**Who needs it and why.** Liver surgeons want to destroy tumours without cutting. Short pulses of focused ultrasound do this at one small point, and that point must be swept through the whole tumour. We need a focused ultrasound treatment robot system. It stands beside the operating table, carries the sound into the patient, moves the focus through the planned volume and shows the target throughout. Staff wheel it between theatres, wipe it down, and take the treatment head off by hand for cleaning.

**Who makes it.** We machine, weld, fold sheet, form and print plastics, and assemble electronics. Outside suppliers cast, mould, forge, cut rubber, coat, and sell drives, medical power units and ultrasound parts.

| Item | Target or limit |
|---|---|
| Volume | 150 systems a year |
| Treatment depth under the skin | 30 to 90 mm, over a volume 30 mm across |
| Pulses | 700 kHz |
| Table | 540 mm wide, top at 900 mm, side rails 28.6 × 9.5 mm; skin at 1,150 mm |
| Reach beyond the unit beside the table | at least 400 mm |
| Load at the tool flange | 5 kg |
| Speed of each robot axis | 180°/s |
| Robot interfaces, for our test stands | flange ISO 9409-1-50-4-M6; foot 150 mm round, four M8 on 132 mm |
| Imaging probe, the hospital's | handle 22 mm round, nose 50 × 22 mm, cable plugged into its tail; turns at least 80°, advances at least 25 mm |
| Each wheeled unit, dry | at most 250 kg and 1,150 × 700 mm, with robot, screen and cables aside |
| Stability | no tipping with the robot stretched out any way, level floor |
| Screen | swings at least 100°, 25 mm hand gap to fixed parts |
| Emergency stop | ultrasound off at once, robot without power within 0.5 s |
| Power cut | head sinks at most 30 mm |
| Supply | 230 V, 1,200 W |

---

## What the depth asks of the sound path

Sound at 700 kHz needs an unbroken wet path while the head moves 60 mm in depth and 30 mm sideways. An open water basin with a thin membrane floor on the skin allows that.

The focus must lie well below the head's rim. For a spherical array of 119 mm active radius and focal length F, it lies √(F² − 119²) − 4 mm below. With F = 170 that is 117 mm. The 1.5 mm membrane leaves 115 mm of depth on the axis. With the head 15 mm aside, its rim meets the membrane's sloping wall about 14 mm higher, which leaves about 101 mm.

One filling must cover the array's air vent at 30 mm depth (1,294 mm above the floor) and stay under the neck collar's top at 90 mm (1,326 mm). That band leaves 32 mm for what the head displaces: at most 0.040 m² × 92 mm / 0.17 m² = 22 mm.

## Main choices

| Question | Chosen | Rejected, and why |
|---|---|---|
| Coupling | open basin, membrane floor | closed cushion on the head: it would drag over the skin during the sweep |
| Moving the focus | robot arm, 24 fixed elements | electronic steering: 17,000 mm² of elements at half-wavelength pitch (1.07 mm) is about 15,000 channels |
| Focal length | 170 mm | 155 mm: 95 − 1.5 − 14 = 79.5 mm of depth at the volume's edge, short of 90 |
| Wheeled units | therapy cart and fluidics cart | one cart: about 200 + 110 = 310 kg, over the limit |
| High-voltage lines | 18 mm cable outside the arm | through the joints: 24 lines of 2.5 mm don't pass the wrists' 8 mm tubes |

## Reaching over the table

The pedestal stands near the therapy cart's end. The arm's shoulder is at 1,464 mm, and its links are 425 and 392 mm long. The treatment point lies 477 mm beyond the cart's rail. Lifting the head out of the basin asks more reach than the treatment itself. With the flange at 1,788 mm the wrist axis is 593 mm out and 423 mm up, so √(593² + 423²) = 728 mm of the available 817.

Sideways is the worst direction for tipping. Taking arm and head (25 kg) as if all hung at 0.93 m, they tip with 25 × 9.81 × (0.93 − 0.190) = 181 N m. The cart without its 20 kg console holds with 155 × 9.81 × 0.190 = 289 N m. The console may hang on the same side, about 0.3 m out, and takes about 22 N m of that.

## Torque in the joints

Each joint has a frameless motor, a 101:1 strain wave gear with a crossed roller bearing, and a pin brake.

| Axis | Needed | Available |
|---|---|---|
| 1 to 3 | about 104 N m at the shoulder, full stretch (estimate) | gear 87 N m continuous, 150 peak; motor 15 A × 0.14 × 101 = 212 before losses |
| 4 to 6 | head held level: 4.3 × 9.81 × 0.37 = 16 N m | gear 14 N m continuous, 28 peak; motor 3.2 × 0.14 × 101 = 45 |
| Probe slide | about 40 N (estimate) × 7 mm pinion = 0.28 N m | 19 N at the rim of a 30 mm knob |
| Screen hinge | must stay where it is put | 0.2 × (230 + 426) N × 0.035 m = 4.6 N m of drag |

At the peak torque the upper arm's 80 × 5 tube sees about 8 MPa at its turned ends, and under 30 MPa beside the tapped holes.

The brake drops a pin into a four-spoked wheel on the motor shaft. That holds positively with a small solenoid, but a joint can turn 90°/101 = 0.9° before the pin catches. A tolerance ring under the wheel limits the shock: in axes 1 to 3 it slips at 2.5 N m, or 252 N m at the joint. That is above the 150 N m peak allowed for the gear, so the friction brakes called for below must stop the joint within that peak.

## A head round somebody else's probe

The probe's nose is √(50² + 22²) = 55 mm over its corners, so the array has a 56.3 mm bore on the beam's axis. Three rings of eight 30 mm elements surround it. A knob drives the probe 30 mm by rack and pinion. A sleeve round the neck turns it ±45°. Encoders read both motions, and a home switch tells when the probe is withdrawn.

A four-lug bayonet joins head and arm. One lug is wider, so the head goes on one way only. An index plunger locks it after a 45° turn.

## Pieces, materials and processes

| Family | Material | Process, and what it asks |
|---|---|---|
| Frames, shelves | mild steel S235 | laser, brake, saw, weld; plates slide down the uprights with 1 mm of room |
| Cart covers, decks | PC-ABS, 4 mm | vacuum formed: cheap moulds suit 150 a year; 3° draft, rounded creases |
| Joint housings, elbow | aluminium A356 | sand cast over one core; 2.5 mm of stock on machined seats |
| Pedestal, posts, carriers | aluminium 6061-T6 | turned |
| Output flanges, coupler | aluminium 7075-T6 | turned, lugs and slots milled |
| Joint lids, head cover, array housing | PC-ABS | injection moulded; six lids a robot make 450 a year of each size |
| Membrane | TPE | injection moulded in its filled shape |
| Basin frames | PETG | vacuum formed, clear |
| Array bowl, front layer | resin | printed; the bowl's probe bore is then cut to size |
| Handles, holster | PA12 | sintered, no tooling |
| Neck sleeves, probe carrier | acetal | turned; slides on aluminium |
| Tanks | HDPE, PP | rotationally moulded, 1.2° draft |

Bought: gears, motors, bearings, brakes, force sensor, casters, power units, computer, monitor, pump, degasser, cooler, piezo discs, and the basin's support arm. That arm clamps to the table's rail and is rated 30 kg, against 190 N for the full basin.

## Cables and hoses

The arm's 48 V and bus leads climb the pedestal and pass from joint to joint through hollow shafts. The therapy cable and the probe's cable hang on the arm's far side in two split guides. The therapy cable plugs in at a recess in the cart's end, where the probe's plug, meant for the scanner, parks in a holster. In the fluidics cart, 10 mm hoses link tank, valves, pump, degasser and cooler.

## Building and servicing it

1. Weld the frames; fit casters, pedestal, post and electrical units.
2. Hang the end shells, wire and fit the sockets, hang the side covers, then fit deck and rail.
3. Build each joint on the bench, and join the arm from the foot outward.
4. Clamp the basin's support to the table; fit head, console and fluidics.

For service the side covers lift off their pins first. The end shells, freed of their screws, sockets and mains leads, then slide straight out, with deck and rail in place.

## Check against the brief

| Target | Verdict |
|---|---|
| 30 to 90 mm deep, 30 mm across | met: 115 mm on the axis, about 101 at the edge |
| 700 kHz pulses | focusing and cloud to be tested |
| Reach, 400 mm | met: 477 mm |
| 5 kg at the flange | met for short holds, about 104 of 150 N m; missed for long ones at full stretch, over the 87 N m continuous |
| 180°/s | to be tested: 0.14 × 317 rad/s = 44 V of the 48 V; whether the other 4 V cover the winding's resistance under load must be worked out first, or the motors wound for less voltage |
| Table and robot interfaces | met: flange with M6 on 50 mm; foot 150 mm, four M8 on 132 mm; clamp for the 28.6 × 9.5 mm rail; membrane at 1,150 mm |
| Probe | met: 90° and 30 mm; its view of the target during pulses is to be tested |
| Wiping, head off by hand | the bayonet opens by hand; covers and seals to be tested with the hospital's cleaners |
| Cart size | met: 1,000 × 628 and 830 × 636 mm with the casters in line, and 2 × (229 + √(114² + 38²)) = 698 mm wide with casters turned outward on both sides. Standing 36 mm further out on each side, they would make it 770 mm |
| 250 kg each | estimated 200 and 110 kg; to be weighed |
| Stability | met on the estimated masses: about 267 against 181 N m |
| Screen | met: 114°, 33 mm gap |
| Emergency stop | high voltage drops at once, 48 V after 0.4 s; to be tested. The fluidics cart's button reaches only its own controller, and must be wired to the safety relay too |
| Power cut | missed: 0.0156 × (917 + 492 + 100) = 24 mm at full stretch with the pin brakes, plus the pin's fall. That leaves about 6 mm of the 30 for the fall, and is more than the 11 mm that may remain under the head; it needs friction brakes, and a test with them |
| 1,200 W | missed with all at full power: arm 576 + high voltage 300 + therapy cart's 24 V loads 230 + fluidics 337 = 1,443 W before losses; the controller must cap the arm's current while the rest runs |

These weak spots stay open:

- The shoulder and wrists exceed their continuous ratings in extreme poses, so the controller must limit time there; how long is to be worked out, and the buyer asked whether that will do or larger gears are needed.
- The outside cables limit how far the wrist may turn near the patient; the angle must be derived from their slack.
- Targets deeper than 115 mm need another head.

## A head that can sink onto the patient

At 90 mm depth and 15 mm aside only 11 mm remains before the head touches the membrane, less than the possible sink in a power cut. Before release, and before anyone lies under the head, friction brakes that grip at any angle must replace the pin brakes, in joints made longer to hold them, and keep the sink under those 11 mm in a test. Still to be worked out are the brakes' torque and closing time, the room they take round the hollow shafts, and from that the new length of shafts, cable tubes and lids. The model doesn't have this change yet: it still shows the pin brakes in the shorter joints.

design.py (build123d, millimetres) builds the pieces and their assembly, and ends with product, the parts list, where each made piece names the folder of its shop programs. Its other words: bodies: what moves as one, the first standing still; joins: how the copies of a body hold; joints: a tree, each at 0 in the pose drawn; stops: copies that meet at the end of a range; loops: pins that close a linkage; couples: gears, screws, belts and cables; cables: drawn only; order: each copy with the way it comes from, and how far; show: about six seconds of the product at work; yearly: how many are made in a year; spec: the ratings, loads, sizes and flows of such a product; drives: what moves each axis; tools: tool points with their payload; tolerances: datums, sizes and fits that matter, by piece. Part 1 of 5:

FILE: design.py
"""Histotripsy treatment robot: therapy cart with a six-axis arm, treatment head and console; membrane basin; fluidics cart."""

import math
from functools import cache, partial
from types import SimpleNamespace as Sizes

from build123d import *


X, Y, Z, ORIGIN = Vector(1, 0, 0), Vector(0, 1, 0), Vector(0, 0, 1), Vector(0, 0, 0)
ADD, CUT, KEEP = Mode.ADD, Mode.SUBTRACT, Mode.INTERSECT

# ------------------------------------------------------------------ standard sizes
PITCH = {2: 0.4, 2.5: 0.45, 3: 0.5, 4: 0.7, 5: 0.8, 6: 1, 8: 1.25, 10: 1.5, 12: 1.75, 16: 2}  # ISO 261, coarse
CLEARANCE = {2: 2.4, 2.5: 2.9, 3: 3.4, 4: 4.5, 5: 5.5, 6: 6.6, 8: 9, 10: 11, 16: 17.5}  # ISO 273, medium
CAP_HEAD = {2: 3.8, 2.5: 4.5, 3: 5.5, 4: 7, 5: 8.5, 6: 10, 8: 13, 10: 16}  # ISO 4762
HEX_KEY = {2: 1.5, 2.5: 2, 3: 2.5, 4: 3, 5: 4, 6: 5, 8: 6, 10: 8}
NUT = {3: (5.5, 2.4), 6: (10, 5.2), 16: (24, 14.8)}  # ISO 4032: across the flats, height
STUD = {3: 6, 6: 10}  # of hexagon spacers
SUNK_HEAD = 2.24  # ISO 10642: the head's diameter over the thread's
SUNK_BELOW = 0.3  # a countersunk head lies this far under the surface
EDGE = 0.5  # lead-in chamfer of turned edges
EDGE_BREAK = 0.3  # on cut edges that a hand meets
FIT, BOND, PRESS = 0.02, 0.03, 0.015  # on the radius: a sliding fit, a bond line, a press fit
SEAM = 1  # between two covers
WASHER, WASHER_SQUEEZED = 1.5, 1.2  # a rubber sealing washer, free and fitted


# ------------------------------------------------------------------ sketches and features
def sin(degrees):
    return math.sin(math.radians(degrees))


def cos(degrees):
    return math.cos(math.radians(degrees))


def polar(r, angle, z=0):
    return Vector(r * cos(angle), r * sin(angle), z)


def raised(p, z):
    return Vector(p.X, p.Y, z)


def spaced(count, first=0):
    return [first + k * 360 / count for k in range(count)]


def corners(x, y):
    return [(-x, -y), (x, -y), (x, y), (-x, y)]


def frame(origin, x, z):
    return Location(Plane(origin, x_dir=x, z_dir=z))


def point(place, p):
    return (place * Pos(Vector(p))).position


def direction(place, v):
    return point(place, v) - place.position


def outline(points, inset=0):
    """A face through (x, y) or (x, y, corner radius), counter-clockwise, moved in by inset."""
    spots, runs = [Vector(p[0], p[1]) for p in points], []
    for k, spot in enumerate(spots):
        a, b = (spot - spots[k - 1]).normalized(), (spots[(k + 1) % len(spots)] - spot).normalized()
        turn = math.atan2(a.cross(b).Z, a.dot(b))
        side, inward = math.copysign(1, turn), Z.cross(a + b).normalized()
        spot += inward * (inset / math.cos(turn / 2))
        r = max(points[k][2] - side * inset, 0) if len(points[k]) > 2 and points[k][2] else 0
        reach = r * math.tan(abs(turn) / 2)
        runs.append((spot - a * reach, spot + inward * (side * r * (1 / math.cos(turn / 2) - 1)), spot + b * reach, r))
    edges = []
    for before, (start, middle, end, r) in zip(runs[-1:] + runs, runs):
        edges += [Edge.make_line(before[2], start)] if (start - before[2]).length > 1e-6 else []
        edges += [Edge.make_three_point_arc(start, middle, end)] if r else []
    return Face(Wire(edges))


def oblong(x0, x1, y0, y1, r=0):
    return [(x0, y0, r), (x1, y0, r), (x1, y1, r), (x0, y1, r)]


def disc(r, at=ORIGIN):
    return Face(Wire.make_circle(r, Plane(at)))


def broken(profile, edge=EDGE):
    """A turned profile (r, z), counter-clockwise, with a chamfer on each square outside corner."""
    out = []
    for k, (r, z) in enumerate(profile):
        a, b = Vector(r, z) - Vector(*profile[k - 1]), Vector(*profile[(k + 1) % len(profile)]) - Vector(r, z)
        size = min(edge, round(min(a.length, b.length) * 0.4, 1))
        a, b = a.normalized(), b.normalized()
        sharp = r > 0 and size > 0 and a.cross(b).Z > 0.9
        out += [(r - a.X * size, z - a.Y * size), (r + b.X * size, z + b.Y * size)] if sharp else [(r, z)]
    return out


def sleeve(inner, outer, z0, z1):
    return [(inner, z0), (outer, z0), (outer, z1), (inner, z1)]


def turned(profile, edge=EDGE, mode=ADD, at=Location()):
    """Revolves a profile (r, z) about z."""
    revolve(at * (Plane.XZ * outline(broken(profile, edge) if edge else profile)), Axis(at.position, direction(at, Z)), mode=mode)


def slab(face, start, end, mode=ADD, plane=Plane.XY):
    """Extrudes a sketch between two heights over its plane."""
    extrude(plane.offset(start) * face, end - start, dir=plane.z_dir, mode=mode)


def block(x0, x1, y0, y1, z0, z1, r=0, mode=ADD):
    slab(outline(oblong(x0, x1, y0, y1, r)), z0, z1, mode)


def rod(a, b, d, mode=ADD):
    extrude(Plane(Vector(a), z_dir=Vector(b) - Vector(a)) * disc(d / 2), (Vector(b) - Vector(a)).length, dir=Vector(b) - Vector(a), mode=mode)


def hole(at, along, d, depth, **more):
    """A hole, d across to its depth. thread: tapped so deep; sink: countersunk to that diameter; recess: a counterbore (d, depth); blind: it ends in the drill's point."""
    return Sizes(**{"at": Vector(at), "along": Vector(along).normalized(), "d": d, "depth": depth, "thread": 0, "pitch": 0, "sink": 0, "recess": None, "blind": False, "reamed": False, **more})


def tapped(at, along, m, length, through=False, pitch=0):
    pitch = pitch or PITCH[m]
    return hole(at, along, m, length if through else length + 3 * pitch, thread=length, pitch=pitch, blind=not through)


def clear(at, along, m, depth, **more):
    return hole(at, along, CLEARANCE[m], depth, **more)


def sunk(at, along, m, depth):
    return clear(at, along, m, depth, sink=round(SUNK_HEAD * m + 2 * SUNK_BELOW, 2))


def moved(place, holes):
    return [Sizes(**{**vars(h), "at": point(place, h.at), "along": direction(place, h.along)}) for h in holes]


def drill(holes, lead=0.5):
    """Cuts the holes, each from a little above its mouth."""
    tools = []
    for h in holes:
        r, core = h.d / 2, (h.d - h.pitch) / 2
        mouth = [(h.recess[0] / 2, -lead), (h.recess[0] / 2, h.recess[1]), (r, h.recess[1])] if h.recess else [(h.sink / 2 + lead, -lead), (r, h.sink / 2 - r)] if h.sink else [(r, -lead)]
        floor = [(r, h.thread), (core, h.thread)] if h.thread and h.blind else []
        floor += [(core, h.depth), (0, h.depth + 0.6 * core)] if h.blind else [(r, h.depth), (0, h.depth)]
        tools.append(Solid.revolve(Plane.XZ * outline([(0, -lead), *mouth, *floor]), 360, Axis.Z).moved(Location(Plane(h.at, z_dir=h.along))))
    if tools:
        add(tools, mode=CUT)


def lathe_part(profile, holes=(), edge=EDGE):
    with BuildPart() as part:
        turned(profile, edge)
        drill(holes)
    return part.part


def plate_part(face, thickness, holes=()):
    with BuildPart() as part:
        slab(face, 0, thickness)
        drill(holes)
    return part.part


# ------------------------------------------------------------------ standard parts
@cache
def make_screw(standard, m, length):
    head = SUNK_HEAD * m / 2
    shapes = {
        "ISO4762": [(m / 2, 0), (CAP_HEAD.get(m, 0) / 2, 0), (CAP_HEAD.get(m, 0) / 2, 0.9 * m), (CAP_HEAD.get(m, 0) / 2 - 0.1 * m, m), (0, m)],
        "ISO7380": [(m / 2, 0), (0.95 * m, 0), (0.95 * m, 0.1 * m), (0.75 * m, 0.38 * m), (0.45 * m, 0.55 * m), (0, 0.55 * m)],
        "ISO10642": [(m / 2, m / 2 - head), (head, 0), (0, 0)],
        "ISO4026": [(m / 2, 0), (0, 0)],
        "TAPPING": [(m / 2, 0), (0.95 * m, 0), (0.95 * m, 0.48 * m), (0.62 * m, 0.83 * m), (0, 0.83 * m)],
    }[standard]
    top, key = shapes[-1][1], HEX_KEY[m] if standard == "ISO4762" else 0.5 * m if standard == "ISO4026" else 0.62 * m
    tip = [(0, -length), (0.1 * m, -length), (m / 2, 0.8 * m - length)] if standard == "TAPPING" else [(0, -length), (0.38 * m, -length), (m / 2, 0.12 * m - length)]
    with BuildPart() as part:
        turned(tip + shapes, 0)
        slab(hexagon(key), top - 0.45 * m, top, CUT)
    return part.part


def hexagon(across):
    return outline([tuple(polar(across / 2 / cos(30), a))[:2] for a in spaced(6)])


def make_nut(m, across, height):
    return plate_part(hexagon(across), height, [hole((0, 0, height), -Z, m, height)])


def pillar_holes(m, length):
    return [tapped((0, 0, length), -Z, m, min(2.4 * m, length - 3))]


def make_pillar(m, length):
    """A hexagon spacer with a stud below and a thread above."""
    with BuildPart() as part:
        slab(hexagon(CAP_HEAD[m]), 0, length)
        rod(ORIGIN, -Z * STUD[m], m)
        drill(pillar_holes(m, length))
    return part.part


def make_ring_nut(m):
    return lathe_part(sleeve(m / 2, m / 2 + 3.5, 0, 4))


def make_grommet(d, bore, length, over=0.03):
    """Lines a hole from its mouth, at z = 0, along z; so much over size."""
    r, rim = (1 + over) * d / 2, d / 2 + max(0.8, over * d)
    return lathe_part([(bore / 2, -0.8), (rim, -0.8), (rim, 0), (r, 0), (r, length), (bore / 2, length)], edge=0)


def make_sealing_washer(bore, outside):
    return lathe_part(sleeve(bore / 2, outside / 2, 0, WASHER), edge=0)


def make_o_ring(bore, cord):
    with BuildPart() as part:
        Torus((bore + cord) / 2, cord / 2)
    return part.part


# ================================================================== the two carts
# Both carts have one width, one height and the same ends; the fluidics cart is shorter.
THERAPY = Sizes(name="Therapy", half=462, upright=240, shelves=(440, 640))
FLUIDICS = Sizes(name="Fluidics", half=377, upright=215, shelves=(600,))
HALF_WIDTH, CORNER, BOW = 288, 150, 24  # the plan: straight sides, round corners, bowed ends
BOW_RADIUS = CORNER + ((HALF_WIDTH - CORNER) ** 2 + BOW**2) / (2 * BOW)
CORNER_ANGLE = math.degrees(math.asin((HALF_WIDTH - CORNER) / (BOW_RADIUS - CORNER)))
END_DEPTH, DOOR_TAB, DOOR_TAB_Z = 179, 20, (337, 843)  # from the end to the seam; the near door's grip
COVER, FLARE, SPLIT_Z, FLARE_Z, COVER_TOP = 4, 15, 215.5, (240, 318), 926  # the covers begin just over the bumper band, so that they slide out past it
FLARE_ROUND = (130, 200)
BELLY_Z, BELLY_IN, ARCH_Z, ARCH_ROOM, TONGUE = 48, 28, 160, 128, 102
BAND_Z, BAND, BAND_END = (193, 215), 3, 14.5  # the band leaves so many degrees of the rear bow free on each side
NOTCH_HALF, NOTCH_DEPTH, NOTCH_TOP, PEDAL_IN = 135, 45, 268, 100  # the recess over the pedals
DECK_IN, DECK_TOP, TANK_DECK_TOP, DECK_SEAL = 80, 1020, 1036, 3
SCOOP = Sizes(half=42, back=20, deep=44, z=COVER_TOP + COVER + 1)  # flat-floored recesses in the fluidics deck's shoulder: over the side covers' screws, and at the rear
DECK_PAD = Sizes(plan=oblong(-270, -200, -90, 90, 24), high=12)  # raised on the fluidics deck, in front of the tank's lid
RAIL_OUT, RAIL_WIDE, RAIL_THICK, RAIL_Z, RAIL_ROUND = 26, 40, 16, 994, 6
CASTER_IN, CASTER_Y, TRAIL, WHEEL, CASTER_WIDE, TREAD = 127, 229, 39, 150, 76, 23  # turned outward on both sides, the casters stay within 700 mm
BASE_Z, BASE_THICK, SHELF, FORMER_Z, TOP_Z, TOP_THICK = 209, 10, 4, 906, 1001, 15  # the frame
UPRIGHT, UPRIGHT_WALL, UPRIGHT_Y, UPRIGHT_ROOM = 30, 2, 150, 1
VENT_D, VENT_PITCH, VENT_RISE, VENT_ROWS, VENT_COLUMNS, VENT_Z = (3, 4, 5), 20, 13, 36, 23, 330
INLET = Sizes(half=34, high=24, z=234)
CONNECTOR_BAY = Sizes(half=150, low=340, top=800, depth=60, hood=640, cables=752)
THERAPY_PLUG = Sizes(m=42, nose=34, d=44, long=110, cable=18)
SCANNER_PLUG = Sizes(y=85, z=420, wide=64, thick=30, high=110, wall=3, holster=60)  # parked in the recess
SERVICE_DOOR = Sizes(half=190, low=335, r=35)
PUMP_BAY = Sizes(half=172, low=626, top=894, depth=95, r=62)
TANK_BAY = Sizes(half=172, low=236, top=590, back=70, r=18)
HOSE_BAY = Sizes(half=165, low=350, top=510, depth=50, r=75, clip=(100, 26, 16))  # the clip over it: long, high, proud
MAIN_TANK = Sizes(half=182, front=-82, back=168, top=1024, wall=4, r=40, room=6)  # 35 litres; it stands 8 mm short of the deck, and lifts out through the frame with room on each side
SUMP = Sizes(y=98, deep=10, ports=(18, -18), funnel=oblong(-140, 140, -42, 130, 20), floor=oblong(-40, 40, 80, 116, 12))  # the tank's floor falls to its two ports
BULKHEAD = Sizes(half=180, y=PUMP_BAY.depth + COVER + SEAM - HALF_WIDTH, thick=3, window=16)  # carries pump and degasser, and shows through the cover's recess
DRAIN_TANK = Sizes(half=152, front=-270, back=40, top=535, wall=4, r=30)
TANK_DRAFT, TANK_ROUND, TANK_RIM, CONNECTOR = 1.2, 20, 34, 20  # degrees; its edges' radius; from a tank's side to its mouth; how far a tube connector stands out
PUMP_AT, DEGASSER_AT, DRAIN_AT, COUPLING_Z = (48, 732), (-88, 764), Vector(0, -130), 430
PEDESTAL_AT, PEDESTAL, FOOT_CIRCLE = Vector(-272, 0, TOP_Z + TOP_THICK), Sizes(d=150, wall=16, high=286), 132
PILOT = Sizes(r=59.5, deep=4, pin=8, shank=6)  # centres the arm's foot in the pedestal; a dowel clocks it, and two pins set the pedestal on the frame
POST_AT, POST_CIRCLE = Vector(245, 0, TOP_Z + TOP_THICK), 66
PLATE_IN, BRACKET_IN, BRACKET_WIDE, BRACKET_SCREW_Z = 92.3, 83.3, 50, 1008
BLOCK = Sizes(wide=30, deep=28, high=10, screw=20, inset=75, pin=3, lift=6, plug=12)  # bonded behind each cover: screwed down at its top; a side cover's foot hangs on pins
PIN_BLOCK = Sizes(deep=15, screw=9)  # at a side cover's foot; it stays in front of the drain tank's tray
FOOT_BLOCK = Sizes(deep=50, screw=42)  # an end shell's foot is screwed down, clear of the flare and in reach once the side covers are off; the shell then slides straight out
RIB = Sizes(thick=10, deep=40, end=12, taper=110, edge=12, inner=90)  # upright ribs behind the side covers: along each free edge, and two more on the long covers
SHELF_LIP, DRAIN_FLOOR = 28, TANK_BAY.low - 8  # the drain tank stands behind the panel's lower edge
PEDAL_SPOTS = [(0, -60), (0, 60), (-65, -90), (-65, 90)]
OVERFLOW = Sizes(at=Vector(100, 52), d=12, wall=1, low=BASE_Z - 8)  # leads a spill from the bay's floor out under the cart
LEVEL = Sizes(x=-80, z=505, m=12, gap=3)  # the drain tank's sensors: a capacitive one for full, so far from its wall, and a plunger switch for in place
SEAT = Sizes(thick=8, play=1, inner=90, rim=8, plug=6, plug_in=11)  # two guides, plug-welded to the bay's floor; the tank's round lower edge centres it between them
DRAIN_HOLE, DRAIN_HOSE_Z = 50, 555  # the hose ends over the hole in the lid, and clears the tank as it is lifted out
CAGE = Sizes(x=-60, half=130, wide=105, high=160, sheet=1.5, board=(110, 80), pitch=35, plugs=(-48, 0, 48), outputs=[(-52 + 28 * k, -40) for k in range(6)])  # the generator
FAN, FAN_DEEP, FAN_HOLES = 120, 25, 105
# Air comes in by slots in the belly and through the base plate, under two fans or the water cooler's own, and leaves by the rear vents
INTAKE = Sizes(slots=9, pitch=22, wide=10, half=150, d=FAN - 8)
THERAPY.intakes, FLUIDICS.intakes = [(-320, -64), (-320, 64)], [(0, 185)]
TOUCH = Sizes(x=-5, half=105, deep=95, slope=22, low=971, wall=3, lead=988, stop=(-80, 56), window=oblong(-48, 88, 13, 85, 3))  # the fluidics cart's touch panel
DRAFT, CONVEX, CONCAVE = 3, 8, 5  # of formed covers: degrees, outside and inside radius
TRIM = 0.1  # room left at a formed cover's edge
LEAN = math.tan(math.radians(DRAFT))
CORE = -110  # where the swept covers meet their flat middle


def corner_x(c):
    return c.half - BOW - CORNER


def seam_x(c):
    return c.half - END_DEPTH


def plan_wire(c, grow):
    """The cart's outline, moved out by grow."""
    cx, cy, r = corner_x(c), HALF_WIDTH - CORNER, CORNER + grow
    on = lambda sx, sy, angle: Vector(sx * (cx + r * cos(angle)), sy * (cy + r * sin(angle)))
    middle, edges = (90 + CORNER_ANGLE) / 2, []
    for s in (1, -1):
        edges += [Edge.make_line(on(-s, -s, 90), on(s, -s, 90)), Edge.make_three_point_arc(on(s, -s, 90), on(s, -s, middle), on(s, -s, CORNER_ANGLE)),
                  Edge.make_three_point_arc(on(s, -s, CORNER_ANGLE), Vector(s * (c.half + grow), 0), on(s, s, CORNER_ANGLE)),
                  Edge.make_three_point_arc(on(s, s, CORNER_ANGLE), on(s, s, middle), on(s, s, 90))]
    return Wire(edges)


def plan(c, grow):
    return Face(plan_wire(c, grow))


def round_cart(c, section, mode=ADD):
    """Sweeps a section (distance outside the outline, height) round the cart."""
    sweep(Plane((-corner_x(c), -HALF_WIDTH, 0), x_dir=-Y, z_dir=-X) * section, plan_wire(c, 0), mode=mode)


def cart_body(c, side, inset):
    """A solid whose side follows the points (distance outside the outline, height, radius) upward, moved in by inset."""
    section = outline([(CORE - inset, side[0][1]), *side, (CORE - inset, side[-1][1])], inset)
    with BuildPart() as body:
        round_cart(c, section)
        slab(plan(c, CORE), side[0][1] + inset, side[-1][1] - inset)
    return body.part


def drafted(points, plane, depth, grow, draft=2 * DRAFT):
    """The room of a recess: its outline on the plane, narrowing over depth against the plane's normal, all moved out by grow."""
    depth += grow
    return Solid.make_loft([(plane * outline(points, -grow)).outer_wire(), (plane.offset(-depth) * outline(points, depth * math.tan(math.radians(draft)) - grow)).outer_wire()], ruled=True)


def creases(solid, convex, rims):
    """The sharp outside or inside edges of a solid, but for those at the heights of its rims."""
    sides = {}
    for face in solid.faces():
        for edge in face.edges():
            sides.setdefault(edge, []).append(face)
    found = []
    for edge, faces in sides.items():
        at = edge @ 0.5
        if len(faces) == 2 and all(abs(at.Z - z) > COVER + 1 for z in rims):
            a, b = (face.normal_at(at) for face in faces)
            found += [edge] if a.get_angle(b) > 12 and solid.is_inside(at + (a - b).normalized() * 0.3) != convex else []
    return found


def softened(solid, inset, rims):
    """A formed body with all its creases rounded."""
    for convex, r in ((False, CONCAVE + inset), (True, CONVEX - inset)):
        edges = creases(solid, convex, rims)
        solid = solid.fillet(r, edges) if edges else solid
    return solid


def end_recess(c, end, points, depth, inset):
    """A recess in an end (1 rear, -1 front), with an outline in (y, z)."""
    return drafted(points, Plane((end * (c.half + FLARE + 1), 0, 0), x_dir=Y * end, z_dir=X * end), depth + FLARE + 1, inset)


def connector_recess(inset):
    bay = CONNECTOR_BAY
    return end_recess(THERAPY, -1, oblong(-bay.half, bay.half, bay.low, bay.top, 35), bay.depth, inset)


def side_recess(bay, side, inset):
    return drafted(oblong(-bay.half, bay.half, bay.low, bay.top, bay.r), Plane((0, side * (HALF_WIDTH + 1), 0), x_dir=X * -side, z_dir=Y * side), bay.depth + 1, inset)


@cache
def cabinet(name, inset):
    """The solid that the upright covers of a cart lie on, with its recesses; it runs on past their edges."""
    c, rims = THERAPY if name == "Therapy" else FLUIDICS, (SPLIT_Z - 30, COVER_TOP + 30)
    with BuildPart() as body:
        add(cart_body(c, [(FLARE, rims[0]), (FLARE, FLARE_Z[0], FLARE_ROUND[0]), (0, FLARE_Z[1], FLARE_ROUND[1]), (0, rims[1])], inset))
        if c is THERAPY:
            add([end_recess(c, 1, oblong(-NOTCH_HALF, NOTCH_HALF, 0, NOTCH_TOP, 35), NOTCH_DEPTH, inset), connector_recess(inset)], mode=CUT)
        else:
            add([side_recess(PUMP_BAY, -1, inset), side_recess(HOSE_BAY, 1, inset)], mode=CUT)
    return softened(body.solid(), inset, rims)


def cover_between(c, x0, x1, y0, y1):
    """The part of the cabinet's wall that lies within these bounds."""
    bounds = Solid.make_box(x1 - x0, y1 - y0, COVER_TOP - TRIM - SPLIT_Z - SEAM / 2, Plane((x0, y0, SPLIT_Z + SEAM / 2)))
    add((cabinet(c.name, 0) & bounds) - cabinet(c.name, COVER))


def grip_outline(grow=0):
    """The grip on the left edge of the therapy cart's near door, in (x, z)."""
    x, (z0, z1) = -seam_x(THERAPY) + SEAM / 2, DOOR_TAB_Z
    return outline([(x + DOOR_TAB, z0 - 8, 6), (x + DOOR_TAB, z1 + 8, 6), (x - DOOR_TAB, z1 - 8, 12), (x - DOOR_TAB, z0 + 8, 12)], -grow)


def door_outline():
    x, (z0, z1) = -seam_x(THERAPY) + SEAM / 2, DOOR_TAB_Z
    return outline([(x, SPLIT_Z - 20), (-x, SPLIT_Z - 20), (-x, COVER_TOP + 20), (x, COVER_TOP + 20), (x, z1, 4.5), (x - DOOR_TAB, z1 - 8, 12), (x - DOOR_TAB, z0 + 8, 12), (x, z0, 4.5)])


def service_outline(grow=0):
    return outline(oblong(-SERVICE_DOOR.half, SERVICE_DOOR.half, SERVICE_DOOR.low, COVER_TOP + 60, SERVICE_DOOR.r), -grow)


def tank_bay_outline():
    return outline(oblong(-TANK_BAY.half, TANK_BAY.half, TANK_BAY.low, TANK_BAY.top, TANK_BAY.r))


def inlet_outline(inset=0):
    return outline(oblong(-INLET.half, INLET.half, INLET.z - INLET.high / 2, INLET.z + INLET.high / 2, 4), inset)


def end_face(y):
    """The x of the rear end's outside."""
    straight, side = HALF_WIDTH - CORNER, abs(y)
    bow = side < BOW_RADIUS * sin(CORNER_ANGLE)
    return THERAPY.half - BOW_RADIUS + math.sqrt(BOW_RADIUS**2 - y * y) if bow else corner_x(THERAPY) + math.sqrt(CORNER**2 - (side - straight) ** 2)


def vent_holes():
    spots = [((column - (VENT_COLUMNS - 1 - row % 2) / 2) * VENT_PITCH, VENT_Z + row * VENT_RISE, min(row // 2, (VENT_ROWS - 1 - row) // 2, column, VENT_COLUMNS - 1 - row % 2 - column))
             for row in range(VENT_ROWS) for column in range(VENT_COLUMNS - row % 2)]
    return [hole((round(end_face(y)) + 2, y, z), -X, VENT_D[min(ring // 2, 2)], COVER + 6) for y, z, ring in sorted(spots)]


def inlet_holes(proud=0):
    return [clear((THERAPY.half - NOTCH_DEPTH + proud, y, INLET.z), -X, 3, COVER + proud) for y in (-INLET.half - 7, INLET.half + 7)]


def make_rear_shell():
    """The perforated end of either cart, with the recess for pedals and mains inlet."""
    with BuildPart() as part:
        cover_between(THERAPY, seam_x(THERAPY) + SEAM / 2, 600, -400, 400)
        slab(inlet_outline(), 0, 600, CUT, Plane.YZ)
        drill(inlet_holes() + vent_holes())
    return part.part


def hood_window_outline():
    """Behind the hood, in (y, z): a hand brings the sockets through it from inside the cart, ready on their leads"""
    bay = CONNECTOR_BAY
    return outline(oblong(38 - bay.half, bay.half - 38, bay.hood + 10, bay.top - 26, 14))


def make_therapy_front_shell():
    with BuildPart() as part:
        cover_between(THERAPY, -600, -seam_x(THERAPY) - SEAM / 2, -400, 400)
        slab(grip_outline(SEAM), 200, 400, CUT, Plane.XZ)
        slab(hood_window_outline(), -600, 0, CUT, Plane.YZ)
    return part.part


def socket_holes():
    """The therapy socket, then the two small ones."""
    bay, out = CONNECTOR_BAY, 26
    return [hole((bay.depth - THERAPY.half - out, y, bay.hood + out * LEAN), (LEAN, 0, 1), m + 0.5, COVER) for y, m in ((0, THERAPY_PLUG.m), (-55, 24), (-92, 24))]


def hood_body(inset):
    bay, back = CONNECTOR_BAY, CONNECTOR_BAY.depth - THERAPY.half
    section = oblong(14 - bay.half, bay.half - 14, bay.hood, bay.top - 14, 24)
    with BuildPart() as body:
        loft([Plane.YZ.offset(x) * outline(section, inset + (back - x) * LEAN) for x in (back + 15, -THERAPY.half - 1)], ruled=True)
        slab(plan(THERAPY, -inset), bay.low, bay.top, KEEP)
        fillet(body.faces().sort_by(Axis.X)[0].edges(), CONVEX - inset)
    return body.part


def make_connector_hood():
    """Fills the top of the connector recess; the sockets hang from its floor."""
    with BuildPart() as part:
        add(hood_body(0))
        add(hood_body(COVER), mode=CUT)
        block(CONNECTOR_BAY.depth - THERAPY.half, 0, -200, 200, 0, COVER_TOP, mode=CUT)
        drill(socket_holes(), 1)
    return part.part


SOCKET = Sizes(mouth=-12, floor=-4, tail=26, flange=3)


def make_hose_coupling(m):
    """With a fine thread; its flange lies on the cover's face, z = 0."""
    r, s = m / 2, SOCKET
    return lathe_part([(r - 4, s.mouth), (r + s.flange, s.mouth), (r + s.flange, 0), (r, 0), (r, s.tail), (0, s.tail), (0, s.floor), (r - 4, s.floor)])


def make_socket(m):
    """A panel socket for rear mounting: its flange lies behind the cover, whose face is z = 0, and its nut goes on from outside."""
    r, s = m / 2, SOCKET
    return lathe_part([(r - 4, s.mouth), (r, s.mouth), (r, COVER), (r + s.flange, COVER), (r + s.flange, COVER + 4), (r, COVER + 4), (r, s.tail), (0, s.tail), (0, s.floor), (r - 4, s.floor)])


def make_therapy_plug():
    """Keyed, with its threaded locking ring, grip and bend relief, as it sits in its socket; drawn in one piece"""
    p = THERAPY_PLUG
    nose = p.nose / 2
    return lathe_part([(0, -p.long), (p.cable / 2 + 2, -p.long), (p.d / 2 - 5, 40 - p.long), (p.d / 2, 46 - p.long), (p.d / 2, -12), (nose, -12), (nose, -5), (0, -5)])


def holster_outline(grow):
    p, back = SCANNER_PLUG, CONNECTOR_BAY.depth - THERAPY.half - SCANNER_PLUG.wall - 1
    return outline(oblong(back - p.thick, back, p.y - p.wide / 2, p.y + p.wide / 2, 4), -grow)


def make_holster():
    p = SCANNER_PLUG
    with BuildPart() as part:
        slab(holster_outline(p.wall + 1), p.z - p.wall, p.z + p.holster)
        slab(holster_outline(1), p.z, p.z + p.holster, CUT)
    return part.part


def make_scanner_plug():
    return flat_part(holster_outline(0), SCANNER_PLUG.z, SCANNER_PLUG.high)


def make_fluidics_front_shell():
    with BuildPart() as part:
        cover_between(FLUIDICS, -600, -seam_x(FLUIDICS) - SEAM / 2, -400, 400)
        slab(service_outline(SEAM), -600, 0, CUT, Plane.YZ)
    return part.part


def make_service_door():
    with BuildPart() as part:
        cover_between(FLUIDICS, -600, -seam_x(FLUIDICS), -400, 400)
        slab(service_outline(), -600, 0, KEEP, Plane.YZ)
    return part.part


def make_therapy_door():
    with BuildPart() as part:
        cover_between(THERAPY, -seam_x(THERAPY) - DOOR_TAB, seam_x(THERAPY), -400, 0)
        slab(door_outline(), 0, 400, KEEP, Plane.XZ)
    return part.part


def far_panel_holes(c):
    """The fluidics cart's hose coupling sits in its recess."""
    return [hole((0, HALF_WIDTH - HOSE_BAY.depth, COUPLING_Z), -Y, 24.5, COVER)] if c is FLUIDICS else []


def make_far_panel(c):
    with BuildPart() as part:
        cover_between(c, SEAM / 2 - seam_x(c), seam_x(c) - SEAM / 2, 0, 400)
        drill(far_panel_holes(c))
    return part.part


def make_hose_clip():
    """Its back lies on y = 0."""
    long, high, proud = HOSE_BAY.clip
    with BuildPart() as part:
        slab(outline([(0, 0), (proud, 0, 4), (proud, high - 6, 1), (proud - 3, high - 6, 1), (proud - 3, 3, 1), (3, 3, 1), (3, high, 1), (0, high)]), -long / 2, long / 2, plane=Plane.YZ)
    return part.part


def pump_holes():
    """From behind the bulkhead: six screws, the motor, the pump's two hoses, and the degasser's three."""
    y, (px, pz), (gx, gz) = BULKHEAD.y + BULKHEAD.thick, PUMP_AT, DEGASSER_AT
    return ([clear((px + x, y, pz + z), -Y, 4, BULKHEAD.thick) for x, z in corners(45, 45)] + [clear((gx, y, gz + z), -Y, 4, BULKHEAD.thick) for z in (-60, 60)]
            + [hole((x, y, z), -Y, d, BULKHEAD.thick) for x, z, d in ((px, pz, 72), (px + 56, pz, 12), (px - 56, pz, 12), (gx, gz - 25, 12), (gx, gz + 25, 12), (gx + 22, gz, 9))])


BULKHEAD_BACK = Plane.XZ.offset(-BULKHEAD.y - BULKHEAD.thick)


def bulkhead_outline():
    return outline(oblong(-BULKHEAD.half, BULKHEAD.half, TANK_SHELF, FORMER_Z, 3))


def make_bulkhead():
    with BuildPart() as part:
        slab(bulkhead_outline(), 0, BULKHEAD.thick, plane=BULKHEAD_BACK)
        drill(pump_holes())
    return part.part


def pump_window_outline():
    return outline(oblong(-PUMP_BAY.half, PUMP_BAY.half, PUMP_BAY.low, PUMP_BAY.top, PUMP_BAY.r), BULKHEAD.window)


def make_pump_panel():
    with BuildPart() as part:
        cover_between(FLUIDICS, SEAM / 2 - seam_x(FLUIDICS), seam_x(FLUIDICS) - SEAM / 2, -400, 0)
        slab(tank_bay_outline(), 0, 400, CUT, Plane.XZ)
        slab(pump_window_outline(), 0, 400, CUT, Plane.XZ)
    return part.part


def caster_spots(c):
    return corners(c.half - CASTER_IN, CASTER_Y)


def wheel_arch(points, inset):
    room = drafted(points, Plane(ORIGIN, x_dir=X, z_dir=-Z), ARCH_Z, inset, DRAFT)
    return room.fillet(34 + inset, room.faces().sort_by(Axis.Z)[-1].edges())


def notch_outline(c, grow=0):
    """The recess over the pedals, in plan."""
    x, spread = c.half - NOTCH_DEPTH, math.tan(math.radians(2 * DRAFT))
    y = NOTCH_HALF - (NOTCH_DEPTH + FLARE) * spread
    return [(x - grow, -y - grow, 14 + grow), (x + 150, -y - grow - 150 * spread, 14), (x + 150, y + grow + 150 * spread, 14), (x - grow, y + grow, 14 + grow)]


@cache
def skirt_body(name, inset):
    c, rim = THERAPY if name == "Therapy" else FLUIDICS, SPLIT_Z + 30
    x = c.half - CASTER_IN - ARCH_ROOM - 12
    with BuildPart() as body:
        add(cart_body(c, [(-BELLY_IN, BELLY_Z, 30), (FLARE - 100 * LEAN, SPLIT_Z - 100, 100), (FLARE + 30 * LEAN, rim)], inset))
        arches = [oblong(x, 700, -500, 500, 100), oblong(-700, -x, TONGUE - 12, 500, 100), oblong(-700, -x, -500, 12 - TONGUE, 100)]
        add([wheel_arch(points, inset) for points in arches], mode=CUT)
        add(drafted(notch_outline(c, 60 * LEAN), Plane((0, 0, SPLIT_Z - 60), x_dir=X, z_dir=-Z), 100, inset, DRAFT), mode=CUT)
    return softened(body.solid(), inset, [rim])


def hanger_spots(c):
    """Where the skirt and the pedal unit hang, each on four spacers, under the base plate."""
    return corners(c.half - CASTER_IN - 20, 200) + [(c.half - PEDAL_IN + x, y) for x, y in PEDAL_SPOTS]


def intake_slots():
    half, middles = INTAKE.wide / 2, [(k - (INTAKE.slots - 1) / 2) * INTAKE.pitch for k in range(INTAKE.slots)]
    return [outline(oblong(x - half, x + half, -INTAKE.half, INTAKE.half, half - 0.5)) for x in middles]


def skirt_holes(c):
    return [hole((x, y, ARCH_Z), Z, 42, COVER + 3) for x, y in caster_spots(c)] + [clear((x, y, ARCH_Z), Z, 6, COVER) for x, y in hanger_spots(c)] + [hole((c.half - PEDAL_IN, 0, ARCH_Z), Z, 24, COVER)]


def make_skirt(c):
    with BuildPart() as part:
        add(skirt_body(c.name, 0))
        block(-600, 600, -400, 400, SPLIT_Z - SEAM / 2, SPLIT_Z + 50, mode=CUT)
        add(skirt_body(c.name, COVER), mode=CUT)
        for slot in intake_slots():
            slab(slot, BELLY_Z - 1, BELLY_Z + COVER + 1, CUT)
        drill(skirt_holes(c))
    return part.part


def make_bumper_band(c):
    """Runs round the cart from one edge of the pedal recess to the other."""
    with BuildPart() as part:
        slab(plan(c, FLARE + BAND) - plan(c, FLARE), *BAND_Z)
        centre, reach = c.half - BOW_RADIUS, 2 * BOW_RADIUS
        slab(outline([(centre, 0), (centre + reach * cos(BAND_END), -reach * sin(BAND_END)), (centre + reach * cos(BAND_END), reach * sin(BAND_END))]) & outline(oblong(0, 900, -400, 400)), *BAND_Z, CUT)
    return part.part


def recess_band_outline():
    return outline(oblong(-108, 108, *BAND_Z, 2))


def make_recess_band():
    return plate_part(recess_band_outline(), BAND)


def deck_side(c):
    brim = COVER_TOP + COVER
    wall = lambda z, r: (-DECK_IN - (z - brim) * LEAN, z, r)
    rise = [wall(brim, CONCAVE), wall(DECK_TOP, CONVEX)] if c is THERAPY else [(-12, brim, 20), wall(970, 30), wall(TANK_DECK_TOP, CONVEX)]
    return [(22, brim - 20), (20, brim, CONVEX), *rise]


@cache
def deck_body(name, inset):
    c = THERAPY if name == "Therapy" else FLUIDICS
    if c is THERAPY:
        return cart_body(c, deck_side(c), inset)
    s, sides, rear = SCOOP, top_blocks(c)["near"] + top_blocks(c)["far"], Pos(c.half - COVER, 0, FORMER_Z + SHELF) * Rot(0, 0, -90)
    scoop = [(-s.back, COVER - s.deep, 10), (s.back, COVER - s.deep, 10), (s.half + 20, COVER + 20), (-s.half - 20, COVER + 20)]
    room = drafted(scoop, Plane.XY.offset(s.z + 40 - FORMER_Z - SHELF), 40, inset)
    room = room.fillet(CONCAVE + inset, room.faces().sort_by(Axis.Z)[0].edges())
    pad = drafted(DECK_PAD.plan, Plane((0, 0, TANK_DECK_TOP - 10), x_dir=X, z_dir=-Z), DECK_PAD.high + 10, -inset, 15)
    with BuildPart() as body:
        add(cart_body(c, deck_side(c), inset))
        add(pad)
        add([place * room for place in (*sides, rear)], mode=CUT)
    return softened(body.solid(), inset, [deck_side(c)[0][1]])


def tank_outline(tank, grow=0):
    return outline(oblong(-tank.half, tank.half, tank.front, tank.back, tank.r - 12), -grow)


def deck_openings(c):
    return [disc(PEDESTAL.d / 2 + 1, Vector(PEDESTAL_AT.X, 0)), disc(PIVOT.d / 2 + 1, Vector(POST_AT.X, 0))] if c is THERAPY else [tank_mouth(MAIN_TANK)]


def deck_seal_outline(d):
    """Rubber round the pedestal or the post, stretched onto it, so that a spill stays on the deck."""
    return disc(d / 2 + 7) - disc(d / 2 - 0.8)


def make_deck_seal(d):
    return flat_part(deck_seal_outline(d), DECK_TOP, DECK_SEAL)


def bracket_places(c):
    """The rail's four brackets: x along the side, y outward, z from the floor."""
    x = corner_x(c) - 30
    return [Pos(s * x, t * HALF_WIDTH) * Rot(0, 0, 90 - 90 * t) for s, t in corners(1, 1)]


def access_holes(c):
    """A hex key reaches each cover's screws through these; they are plugged"""
    (x0, z0, _), (x1, z1, _) = deck_side(c)[2:4]
    slope = math.degrees(math.atan2(z1 - z0, x0 - x1)) if c is FLUIDICS else 0
    y = COVER / 2 * sin(slope) - BLOCK.screw
    mouth = hole((0, y, z0 + (x0 + COVER - y) * sin(slope) / cos(slope) - FORMER_Z - SHELF), (0, -sin(slope), -cos(slope)), BLOCK.plug, COVER)
    level = hole((0, -BLOCK.screw, SCOOP.z - FORMER_Z - SHELF), -Z, BLOCK.plug, COVER)
    return [h for side, places in top_blocks(c).items() for place in places for h in moved(place, [level if c is FLUIDICS and side in ("near", "far") else mouth])]


def deck_holes(c):
    """For the brackets' spacers, the touch panel's lead and the covers' screws."""
    lead = [hole((TOUCH.x, DECK_IN - HALF_WIDTH, TOUCH.lead), Y, 14, 10)] if c is FLUIDICS else []
    return [h for place in bracket_places(c) for h in moved(place, [hole((x, -BRACKET_IN, BRACKET_SCREW_Z), -Y, 14.5, 8) for x in (-12, 12)])] + lead + access_holes(c)


def make_deck(c):
    with BuildPart() as part:
        add(deck_body(c.name, 0))
        add(deck_body(c.name, COVER), mode=CUT)
        slab(plan(c, 0), COVER_TOP - 2, 1100, KEEP)
        for opening in deck_openings(c):
            slab(opening, 1000, 1100, CUT)
        drill(deck_holes(c))
    return part.part


def rail_section():
    return outline(oblong(RAIL_OUT - RAIL_WIDE, RAIL_OUT, RAIL_Z, RAIL_Z + RAIL_THICK, RAIL_ROUND))


def rail_joint(c):
    return bracket_places(c)[2].position.X


def rail_holes(c):
    x, y = rail_joint(c), HALF_WIDTH + RAIL_OUT - RAIL_WIDE / 2 - 2
    return [tapped((u, v, RAIL_Z), Z, 5, 9) for u, v in ((12 - x, -y), (x - 12, -y), (x + 12, -y), (x + 12, y))]


def make_rail(c):
    """Half of the loop rail: the near side and the rear end, from the middle of one bracket to that of another."""
    with BuildPart() as part:
        round_cart(c, rail_section())
        x = rail_joint(c)
        slab(outline([(0.2 - x, -400), (600, -400), (600, 400), (x + 0.2, 400), (x + 0.2, 0), (0.2 - x, 0)]), RAIL_Z - 1, RAIL_Z + 20, KEEP)
        drill(rail_holes(c))
    return part.part


def bracket_section():
    """In (distance outside the outline, height)."""
    step = RAIL_OUT - RAIL_WIDE - 0.5
    return [(-BRACKET_IN, RAIL_Z + 2), (step - 14, RAIL_Z + 2), (step - 4, RAIL_Z - 6), (RAIL_OUT - 12, RAIL_Z - 6), (RAIL_OUT - 12, RAIL_Z), (step, RAIL_Z), (step, RAIL_Z + 21), (-BRACKET_IN, RAIL_Z + 21)]


def bracket_holes():
    step = RAIL_OUT - RAIL_WIDE - 0.5
    return ([clear((x, step, BRACKET_SCREW_Z), -Y, 5, BRACKET_IN + step, recess=(9, 28)) for x in (-12, 12)]
            + [sunk((x, RAIL_OUT - RAIL_WIDE / 2 - 2, RAIL_Z - 6), Z, 5, 6) for x in (-12, 12)])


def make_rail_bracket():
    with BuildPart() as part:
        slab(outline(bracket_section()), -BRACKET_WIDE / 2, BRACKET_WIDE / 2, plane=Plane.YZ)
        drill(bracket_holes())
    return part.part


BRACKET_SPACER = sleeve(2.75, 7, 0, PLATE_IN - BRACKET_IN)


def block_places(c, z, angle, flare=0):
    """Two blocks behind each cover: x along the cover, y outward, on its inner face. The end shells' stand so many degrees round the corners."""
    side = lambda t: [Pos(s * (seam_x(c) - BLOCK.inset), t * (HALF_WIDTH + flare - COVER), z) * Rot(0, 0, 90 - 90 * t) for s in (-1, 1)]
    end = lambda s: [Pos(s * corner_x(c), t * (HALF_WIDTH - CORNER), z) * Rot(0, 0, -s * (90 - t * angle)) * Pos(0, CORNER + flare - COVER) for t in (-1, 1)]
    return {"near": side(-1), "far": side(1), "front": end(-1), "rear": end(1)}


def door_block_places(z, gap):
    return [Pos(BOW_RADIUS - FLUIDICS.half, 0, z) * Rot(0, 0, 90 + a) * Pos(0, BOW_RADIUS - COVER - gap) for a in (-10, 10)]


def top_blocks(c):
    return {**block_places(c, FORMER_Z + SHELF, 62), "door": door_block_places(FORMER_Z + SHELF, 0.25) if c is FLUIDICS else []}


def foot_blocks(c):
    """The service door's stand on end, and hook behind the shell."""
    hooks = [place * Rot(0, 90, 0) * Pos(0, 0, -BLOCK.high / 2) for place in door_block_places(SERVICE_DOOR.low + 5, 0.05)]
    return {**block_places(c, FLOOR, 35, FLARE), "door": hooks}


def door_stops():
    """Bonded behind the fluidics cart's front shell, across the seams of its door."""
    return block_places(FLUIDICS, 480, 22)["front"]


def top_block_places(c):
    return sum(top_blocks(c).values(), [])


def foot_pin_holes(c):
    return [hole(point(place, (0, -PIN_BLOCK.screw, 0)), -Z, BLOCK.pin, BASE_THICK, reamed=True) for side in ("near", "far") for place in foot_blocks(c)[side]]


def foot_screw_holes(c):
    return [tapped(point(place, (0, -FOOT_BLOCK.screw, 0)), -Z, 4, BASE_THICK, True) for side in ("front", "rear") for place in foot_blocks(c)[side]]


def cover_block_holes(size=BLOCK):
    return [clear((0, -size.screw, BLOCK.high), -Z, 4, BLOCK.high)]


def cover_block_outline(r=0, size=BLOCK):
    """r: the radius of the corner that it is bonded into."""
    face = outline(oblong(-BLOCK.wide / 2, BLOCK.wide / 2, -size.deep, 0))
    return face & disc(r, Vector(0, -r)) if r else face


def make_cover_block(r=0, size=BLOCK):
    return plate_part(cover_block_outline(r, size), BLOCK.high, cover_block_holes(size))


def rib_outline():
    """In (distance outside the cover's inner face, height). It follows the flare, and leaves room under the former to lift the cover off its pins."""
    low, top = FLOOR + 2, FORMER_Z - BLOCK.lift - 2
    wall = outline([(-2 * RIB.deep, SPLIT_Z), (FLARE + COVER, SPLIT_Z), (FLARE + COVER, FLARE_Z[0], FLARE_ROUND[0]), (COVER, FLARE_Z[1], FLARE_ROUND[1]), (COVER, COVER_TOP), (-2 * RIB.deep, COVER_TOP)], COVER + BOND)
    return wall & outline([(-RIB.end, low), (2 * FLARE, low), (2 * FLARE, top), (-RIB.end, top), (-RIB.deep, top - RIB.taper, 40), (-RIB.deep, low + RIB.taper, 40)])


def make_cover_rib():
    return plate_part(rib_outline(), RIB.thick)


def rib_places(c, side):
    t, spots = 1 if side == "far" else -1, [seam_x(c) - RIB.edge] + [RIB.inner] * (c is THERAPY)
    return [frame((s * x - t * RIB.thick / 2, t * (HALF_WIDTH - COVER), 0), t * Y, t * X) for x in spots for s in (-1, 1)]

# ------------------------------------------------------------------ frames and what stands in them
def unit(name, what, size, at, grams, turn=0):
    """A bought unit in a case, on a foot plate with four screws; of its sockets only the row is drawn"""
    return Sizes(name=name, what=what, size=size, place=Pos(*at) * Rot(0, 0, turn), z=at[2], grams=grams)


FLOOR, LOW_SHELF, HIGH_SHELF, TANK_SHELF = BASE_Z + BASE_THICK, THERAPY.shelves[0] + SHELF, THERAPY.shelves[1] + SHELF, FLUIDICS.shelves[0] + SHELF
THERAPY.units = [
    unit("Isolation transformer", "medical isolation transformer 230 V 1500 VA, cased, with fused outlets", (250, 200, 130), (-60, 0, FLOOR), 15000),
    unit("Logic supply", "medical power supply 230 V to 24 V 450 W, with a fuse for each outlet", (210, 105, 60), (160, 0, FLOOR), 1400, 90),
    unit("Arm controller", "robot controller with safety board, 230 V to 48 V 1000 W supply and braking chopper with 4.7 ohm resistor, OEM case", (390, 165, 110), (0, -95, LOW_SHELF), 4700),
    unit("Computer", "industrial computer 24 V 150 W with pulse timing card", (280, 165, 90), (-50, 95, LOW_SHELF), 4200),
    unit("Safety relay", "two-channel safety relay 24 V with two 16 A contactors", (110, 60, 90), (170, 95, LOW_SHELF), 700, 90),
    unit("High-voltage supply", "capacitor charging supply 230 V to 0-400 V 300 W with discharge circuit", (240, 90, 110), (170, 0, HIGH_SHELF), 3200, 90),
    unit("Output junction", "screened high-voltage junction box, 5 kV: four keyed sockets of 6 coaxial lines, signal and interlock sockets, with the lead to the therapy socket", (200, 50, 40), (-264, 0, HIGH_SHELF), 700, 90),
]
FLUIDICS.units = [
    unit("Water cooler", "thermoelectric water cooler 24 V 240 W with fan and temperature sensor", (300, 150, 130), (0, 185, FLOOR), 5500),
    unit("Fluidics supply", "medical power supply 230 V to 24 V 450 W", (210, 80, 60), (-295, 0, FLOOR), 1300, 90),
    unit("Vacuum pump", "diaphragm vacuum pump 24 V 12 W, -0.7 bar", (130, 60, 90), (215, 0, FLOOR), 900, 90),
    unit("Fluidics controller", "pump and valve controller 24 V, cased", (170, 50, 110), (-220, 0, TANK_SHELF), 600, 90),
    unit("Valve block", "manifold with four solenoid valves 24 V 5 W and level sensor", (170, 50, 90), (220, 0, TANK_SHELF), 1100, 90),
]


def unit_holes(u):
    return [clear((x, y, 3), -Z, 4, 3) for x, y in corners(u.size[0] / 2 + 8, u.size[1] / 2 - 12)]


def make_unit(u):
    length, width, height = u.size
    with BuildPart() as part:
        block(-length / 2 - 15, length / 2 + 15, -width / 2, width / 2, 0, 3, 4)
        block(-length / 2, length / 2, -width / 2, width / 2, 3, height - 8, 4)
        block(10 - length / 2, length / 2 - 10, -10, 10, height - 8, height)  # the row of keyed sockets
        drill(unit_holes(u))
    return part.part


def unit_threads(c, z, depth):
    return [tapped(point(u.place, Vector(h.at.X, h.at.Y)), -Z, 4, depth, True) for u in c.units if u.z == z for h in unit_holes(u)]


def upright_spots(c):
    return corners(c.upright, UPRIGHT_Y)


def upright_windows(c):
    """A plate slides down the four tubes with room all round, and is pushed against their front faces for welding."""
    half, side = UPRIGHT / 2 + 0.05, (UPRIGHT + UPRIGHT_ROOM) / 2
    return [outline(oblong(x - half, x + half + UPRIGHT_ROOM, y - side, y + side, 2)) for x, y in upright_spots(c)]


def make_upright():
    half = UPRIGHT / 2
    with BuildPart() as part:
        block(-half, half, -half, half, 0, TOP_Z - FLOOR, 2 * UPRIGHT_WALL)
        block(UPRIGHT_WALL - half, half - UPRIGHT_WALL, UPRIGHT_WALL - half, half - UPRIGHT_WALL, 0, TOP_Z - FLOOR, UPRIGHT_WALL, CUT)
    return part.part


def base_outline(c):
    ways = [disc(9, Vector(x, y)) for x, y in caster_spots(c)] + [disc(INTAKE.d / 2, Vector(x, y)) for x, y in c.intakes]
    ways += [disc(OVERFLOW.d / 2 + 2, OVERFLOW.at)] * (c is FLUIDICS)
    return plan(c, FLARE - COVER - 1) - outline(notch_outline(c, COVER + 4)) - ways


def earth_spot(c):
    return Vector(c.half - 130, 115, FLOOR)


def make_earth_lug(m):
    return plate_part(disc(m) + outline(oblong(-0.4 * m, 0.4 * m, -3 * m, 0)), m / 4, [clear(Z * m / 4, -Z, m, m / 4)])


def floor_fan_spots(c):
    return [Vector(x + u, y + v, FLOOR) for x, y in c.intakes for u, v in corners(FAN_HOLES / 2, FAN_HOLES / 2) if c is THERAPY]


def base_holes(c):
    return ([tapped(p, -Z, 6, BASE_THICK, True) for p in [*((x, y, FLOOR) for x, y in hanger_spots(c)), earth_spot(c)]] + unit_threads(c, FLOOR, BASE_THICK)
            + [tapped(p, -Z, 4, BASE_THICK, True) for p in floor_fan_spots(c)] + foot_pin_holes(c) + foot_screw_holes(c))


def flat_part(face, z, thickness, holes=()):
    with BuildPart() as part:
        slab(face, z, z + thickness)
        drill(holes)
    return part.part


CASTER_BOSS, PULL_Z = sleeve(8.75, 20, 0, BASE_Z - ARCH_Z), 182


def caster_boss_holes():
    """The brake's pull cable reaches the stem from either side."""
    return [hole((-20, 0, PULL_Z - ARCH_Z), X, 5, 40)]


def make_caster_boss():
    return lathe_part(CASTER_BOSS, caster_boss_holes())


def make_base_plate(c):
    return flat_part(base_outline(c), BASE_Z, BASE_THICK, base_holes(c))


def bent(line, thickness, inner):
    """The section of a bent sheet: one of its faces follows the line of (x, y), and it lies on the left of it."""
    spots = [Vector(*p) for p in line]
    ways = [(b - a).normalized() for a, b in zip(spots, spots[1:])]
    one, other = [], []
    for spot, a, b in zip(spots, ways[:1] + ways, ways + ways[-1:]):
        turn = math.atan2(a.cross(b).Z, a.dot(b))
        across = spot + Z.cross(a + b).normalized() * (thickness / math.cos(turn / 2))
        radii = (0, 0) if abs(turn) < 1e-9 else (inner + thickness, inner) if turn > 0 else (inner, inner + thickness)
        one.append((spot.X, spot.Y, radii[0]))
        other.append((across.X, across.Y, radii[1]))
    return outline(one + other[::-1])


def sheet(plane, line, span, thickness, holes=(), windows=()):
    """A bent sheet: its section on the plane, extruded over the span; windows are (plane, sketch), cut through one wall."""
    return Sizes(plane=plane, line=line, span=span, thickness=thickness, inner=thickness, holes=list(holes), windows=list(windows))


def make_sheet(s):
    with BuildPart() as part:
        slab(bent(s.line, s.thickness, s.inner), *s.span, plane=s.plane)
        for plane, sketch in s.windows:
            slab(sketch, -s.thickness - 0.1, s.thickness + 0.1, CUT, plane)
        drill(s.holes)
    return part.part


def cage_spots():
    """The columns that carry the amplifier boards, then the screws of the cage's cover."""
    (x, y) = CAGE.board
    return [(CAGE.x + u, v) for u, v in corners(x - 6, y - 6)], [(CAGE.x + u, v) for u, v in corners(CAGE.half - 25, CAGE.wide + 14)]


DRAIN_WAY = hole(DRAIN_AT + Z * TANK_SHELF, -Z, 24, SHELF)


def shelf(c, z):
    top, half = z + SHELF, c.upright + 50
    holes = unit_threads(c, top, SHELF)
    ways = [disc(DRAIN_WAY.d / 2, DRAIN_AT), outline(SUMP.funnel, -2)] if c is FLUIDICS else []
    if top == HIGH_SHELF:
        holes += [tapped((x, y, top), -Z, m, SHELF, True) for m, spots in zip((3, 4), cage_spots()) for x, y in spots]
    return sheet(Plane.YZ, [(200, top - SHELF_LIP), (200, top), (-200, top), (-200, top - SHELF_LIP)], (-half, half), SHELF, holes, [(Plane.XY.offset(top), w) for w in upright_windows(c) + ways])


def former_outline(c):
    """The plate that carries the covers' top edges."""
    middle = outline(oblong(-340, 340, -115, 115, 30)) + outline(oblong(-200, 200, -205, 205, 30)) if c is THERAPY else tank_outline(MAIN_TANK, MAIN_TANK.room) + outline(oblong(-290, 290, -60, 60, 20))
    return plan(c, -COVER - 2) - middle - upright_windows(c)


def former_holes(c):
    return [tapped(point(p, (0, -BLOCK.screw, 0)), -Z, 4, SHELF, True) for p in top_block_places(c)]


def bolt_spots(at, circle):
    return [at + polar(circle / 2, a) for a in spaced(4, 45)]


def top_outline(c):
    if c is FLUIDICS:
        return plan(c, -PLATE_IN) - tank_outline(MAIN_TANK, MAIN_TANK.room) - [outline(oblong(s * 235 - 30, s * 235 + 30, -105, 105, 20)) for s in (-1, 1)]
    return plan(c, -PLATE_IN) - outline(oblong(-165, 170, -150, 150, 40)) - disc(40, Vector(PEDESTAL_AT.X, 0)) - disc(14, Vector(POST_AT.X, 0))


def top_holes(c):
    edge = [h for place in bracket_places(c) for h in moved(place, [tapped((x, -PLATE_IN, BRACKET_SCREW_Z), -Y, 5, 12) for x in (-12, 12)])]
    bolts = [clear(p - Z * TOP_THICK, Z, 8, TOP_THICK) for p in bolt_spots(PEDESTAL_AT, FOOT_CIRCLE) + bolt_spots(POST_AT, POST_CIRCLE)]
    return edge + (bolts + [hole(PEDESTAL_AT + h.at, -Z, d, TOP_THICK, reamed=True) for h, d in zip(pedestal_pins(), (PILOT.pin, PILOT.shank))] if c is THERAPY else [])


def pedestal_pins():
    """Sliding fits for a dowel and a diamond pin below, and a seat for the dowel of the arm's foot."""
    below = [hole(polar(FOOT_CIRCLE / 2, a), Z, PILOT.pin + KEY_PLAY, 13, blind=True, reamed=True) for a in (90, 250)]
    return below + [hole(polar(FOOT_CIRCLE / 2, 90, PEDESTAL.high), -Z, PILOT.pin, 13, blind=True, reamed=True)]


def make_diamond_pin():
    """Pressed in by its shank, until its head stands on z = 0; the head is relieved along x."""
    r, shank = PILOT.pin / 2, PILOT.shank / 2 + PRESS
    with BuildPart() as part:
        turned([(0, -13), (shank, -13), (shank, 0), (r, 0), (r, 11), (0, 11)], 0.3)
        for s in (-1, 1):
            slab(outline([(s * 0.15 * r, -s * r), (s * 2 * r, -s * r), (s * 2 * r, s * r), (s * 0.15 * r, s * r), (s * 0.8 * r, 0)]), 0, 11, CUT)
    return part.part


def pedestal_holes():
    return [tapped(p + Z * z, way, 8, 20) for z, way in ((0, Z), (PEDESTAL.high, -Z)) for p in bolt_spots(ORIGIN, FOOT_CIRCLE)] + pedestal_pins()


PEDESTAL_PROFILE = [*sleeve(PEDESTAL.d / 2 - PEDESTAL.wall, PEDESTAL.d / 2, 0, PEDESTAL.high)[:3], (PILOT.r, PEDESTAL.high), (PILOT.r, PEDESTAL.high - PILOT.deep - 0.5), (PEDESTAL.d / 2 - PEDESTAL.wall, PEDESTAL.high - PILOT.deep - 0.5)]


PEDESTAL_GROOVE = (PEDESTAL.d / 2 - 1, PEDESTAL.high - 25, PEDESTAL.high - 22)  # the ring line under the arm's foot


def make_pedestal():
    with BuildPart() as part:
        turned(PEDESTAL_PROFILE)
        turned(sleeve(PEDESTAL_GROOVE[0], PEDESTAL.d / 2, *PEDESTAL_GROOVE[1:]), 0, CUT)
        chamfer(part.edges().filter_by_position(Axis.Z, *PEDESTAL_GROOVE[1:]).group_by(SortBy.LENGTH)[-1], EDGE_BREAK)
        drill(pedestal_holes())
    return part.part


def make_top_plate(c):
    return flat_part(top_outline(c), TOP_Z, TOP_THICK, top_holes(c))


def make_former(c):
    return flat_part(former_outline(c), FORMER_Z, SHELF, former_holes(c))


def fan_holes(at, depth, kind=clear):
    return [kind(at + Vector(0, y, z), X, 4, depth) for y, z in corners(FAN_HOLES / 2, FAN_HOLES / 2)]


def make_fan(holes):
    """Blows along x; its frame lies from x = 0 on. The blades are left off"""
    with BuildPart() as part:
        slab(outline(oblong(-FAN / 2, FAN / 2, -FAN / 2, FAN / 2, 6)) - disc(FAN / 2 - 3), 0, FAN_DEEP, plane=Plane.YZ)
        rod(ORIGIN, X * FAN_DEEP, 42)
        for angle in spaced(4, 45):
            slab(outline(oblong(0, FAN / 2 - 2, -3, 3)).rotate(Axis.Z, angle), 0, 3, plane=Plane.YZ)
        drill(holes)
    return part.part


CAGE_FAN = Vector(CAGE.x + CAGE.half, 0, HIGH_SHELF + 85)


def cage_tray():
    x0, x1, top = CAGE.x - CAGE.half, CAGE.x + CAGE.half, HIGH_SHELF + CAGE.high
    holes = [clear((x, y, HIGH_SHELF + CAGE.sheet), -Z, 3, CAGE.sheet) for x, y in cage_spots()[0]] + fan_holes(CAGE_FAN - X * CAGE.sheet, CAGE.sheet)
    slots = [outline(oblong(y - 3, y + 3, HIGH_SHELF + 20, top - 20, 3)) for y in (-84, -72, -24, 24, 72, 84)] + [outline(oblong(y - 12, y + 12, HIGH_SHELF + 10, top - 4, 6)) for y in CAGE.plugs]
    windows = [(Plane.YZ.offset(x1), disc(FAN / 2 - 4, Vector(0, CAGE_FAN.Z)))] + [(Plane.YZ.offset(x0), s) for s in slots]
    return sheet(Plane.XZ, [(x0, top), (x0, HIGH_SHELF), (x1, HIGH_SHELF), (x1, top)], (-CAGE.wide, CAGE.wide), CAGE.sheet, holes, windows)


def cage_cover():
    y, top = CAGE.wide + 0.5, HIGH_SHELF + CAGE.high + 2
    holes = [clear((u, v, HIGH_SHELF + CAGE.sheet), -Z, 4, CAGE.sheet) for u, v in cage_spots()[1]]
    return sheet(Plane.YZ, [(-y - 22, HIGH_SHELF), (-y, HIGH_SHELF), (-y, top), (y, top), (y, HIGH_SHELF), (y + 22, HIGH_SHELF)], (CAGE.x - CAGE.half, CAGE.x + CAGE.half), CAGE.sheet, holes)


BOARD = 1.6


def amplifier_outline():
    return outline(oblong(-CAGE.board[0], CAGE.board[0], -CAGE.board[1], CAGE.board[1], 3))


def amplifier_holes():
    return [hole((x - CAGE.x, y, BOARD), -Z, 3.2, BOARD) for x, y in cage_spots()[0]]


def make_amplifier_board():
    pegs = [(-102.8, CAGE.plugs[0])] + [(-104.7, CAGE.plugs[2] + y) for y in (-3.85, 3.85)]  # of the two plugs
    return plate_part(amplifier_outline(), BOARD, amplifier_holes() + [hole((x, y, BOARD), -Z, 3, BOARD) for x, y in pegs])


def make_inlet():
    """IEC 60320 C20 inlet with filter and breaker; its flange lies on x = 0."""
    with BuildPart() as part:
        slab(outline(oblong(-INLET.half - 12, INLET.half + 12, -INLET.high / 2 - 2, INLET.high / 2 + 2, 4)), 0, 2, plane=Plane.YZ)
        slab(inlet_outline(0.3).moved(Pos(0, -INLET.z)), -50, 0, plane=Plane.YZ)
        block(-19, 2, -30, -1, -10.5, 10.5, mode=CUT)
        block(2, 6, 8, 28, -7, 7)
        drill([hole((2, h.at.Y, 0), -X, 3.4, 2) for h in inlet_holes()])
    return part.part


# ------------------------------------------------------------------ casters and pedals
def make_caster_stem():
    return lathe_part([(0, 112), (10, 112), (10, 154.2), (20, 154.2), (20, ARCH_Z), (8, ARCH_Z), (8, FLOOR + 18), (0, FLOOR + 18)])
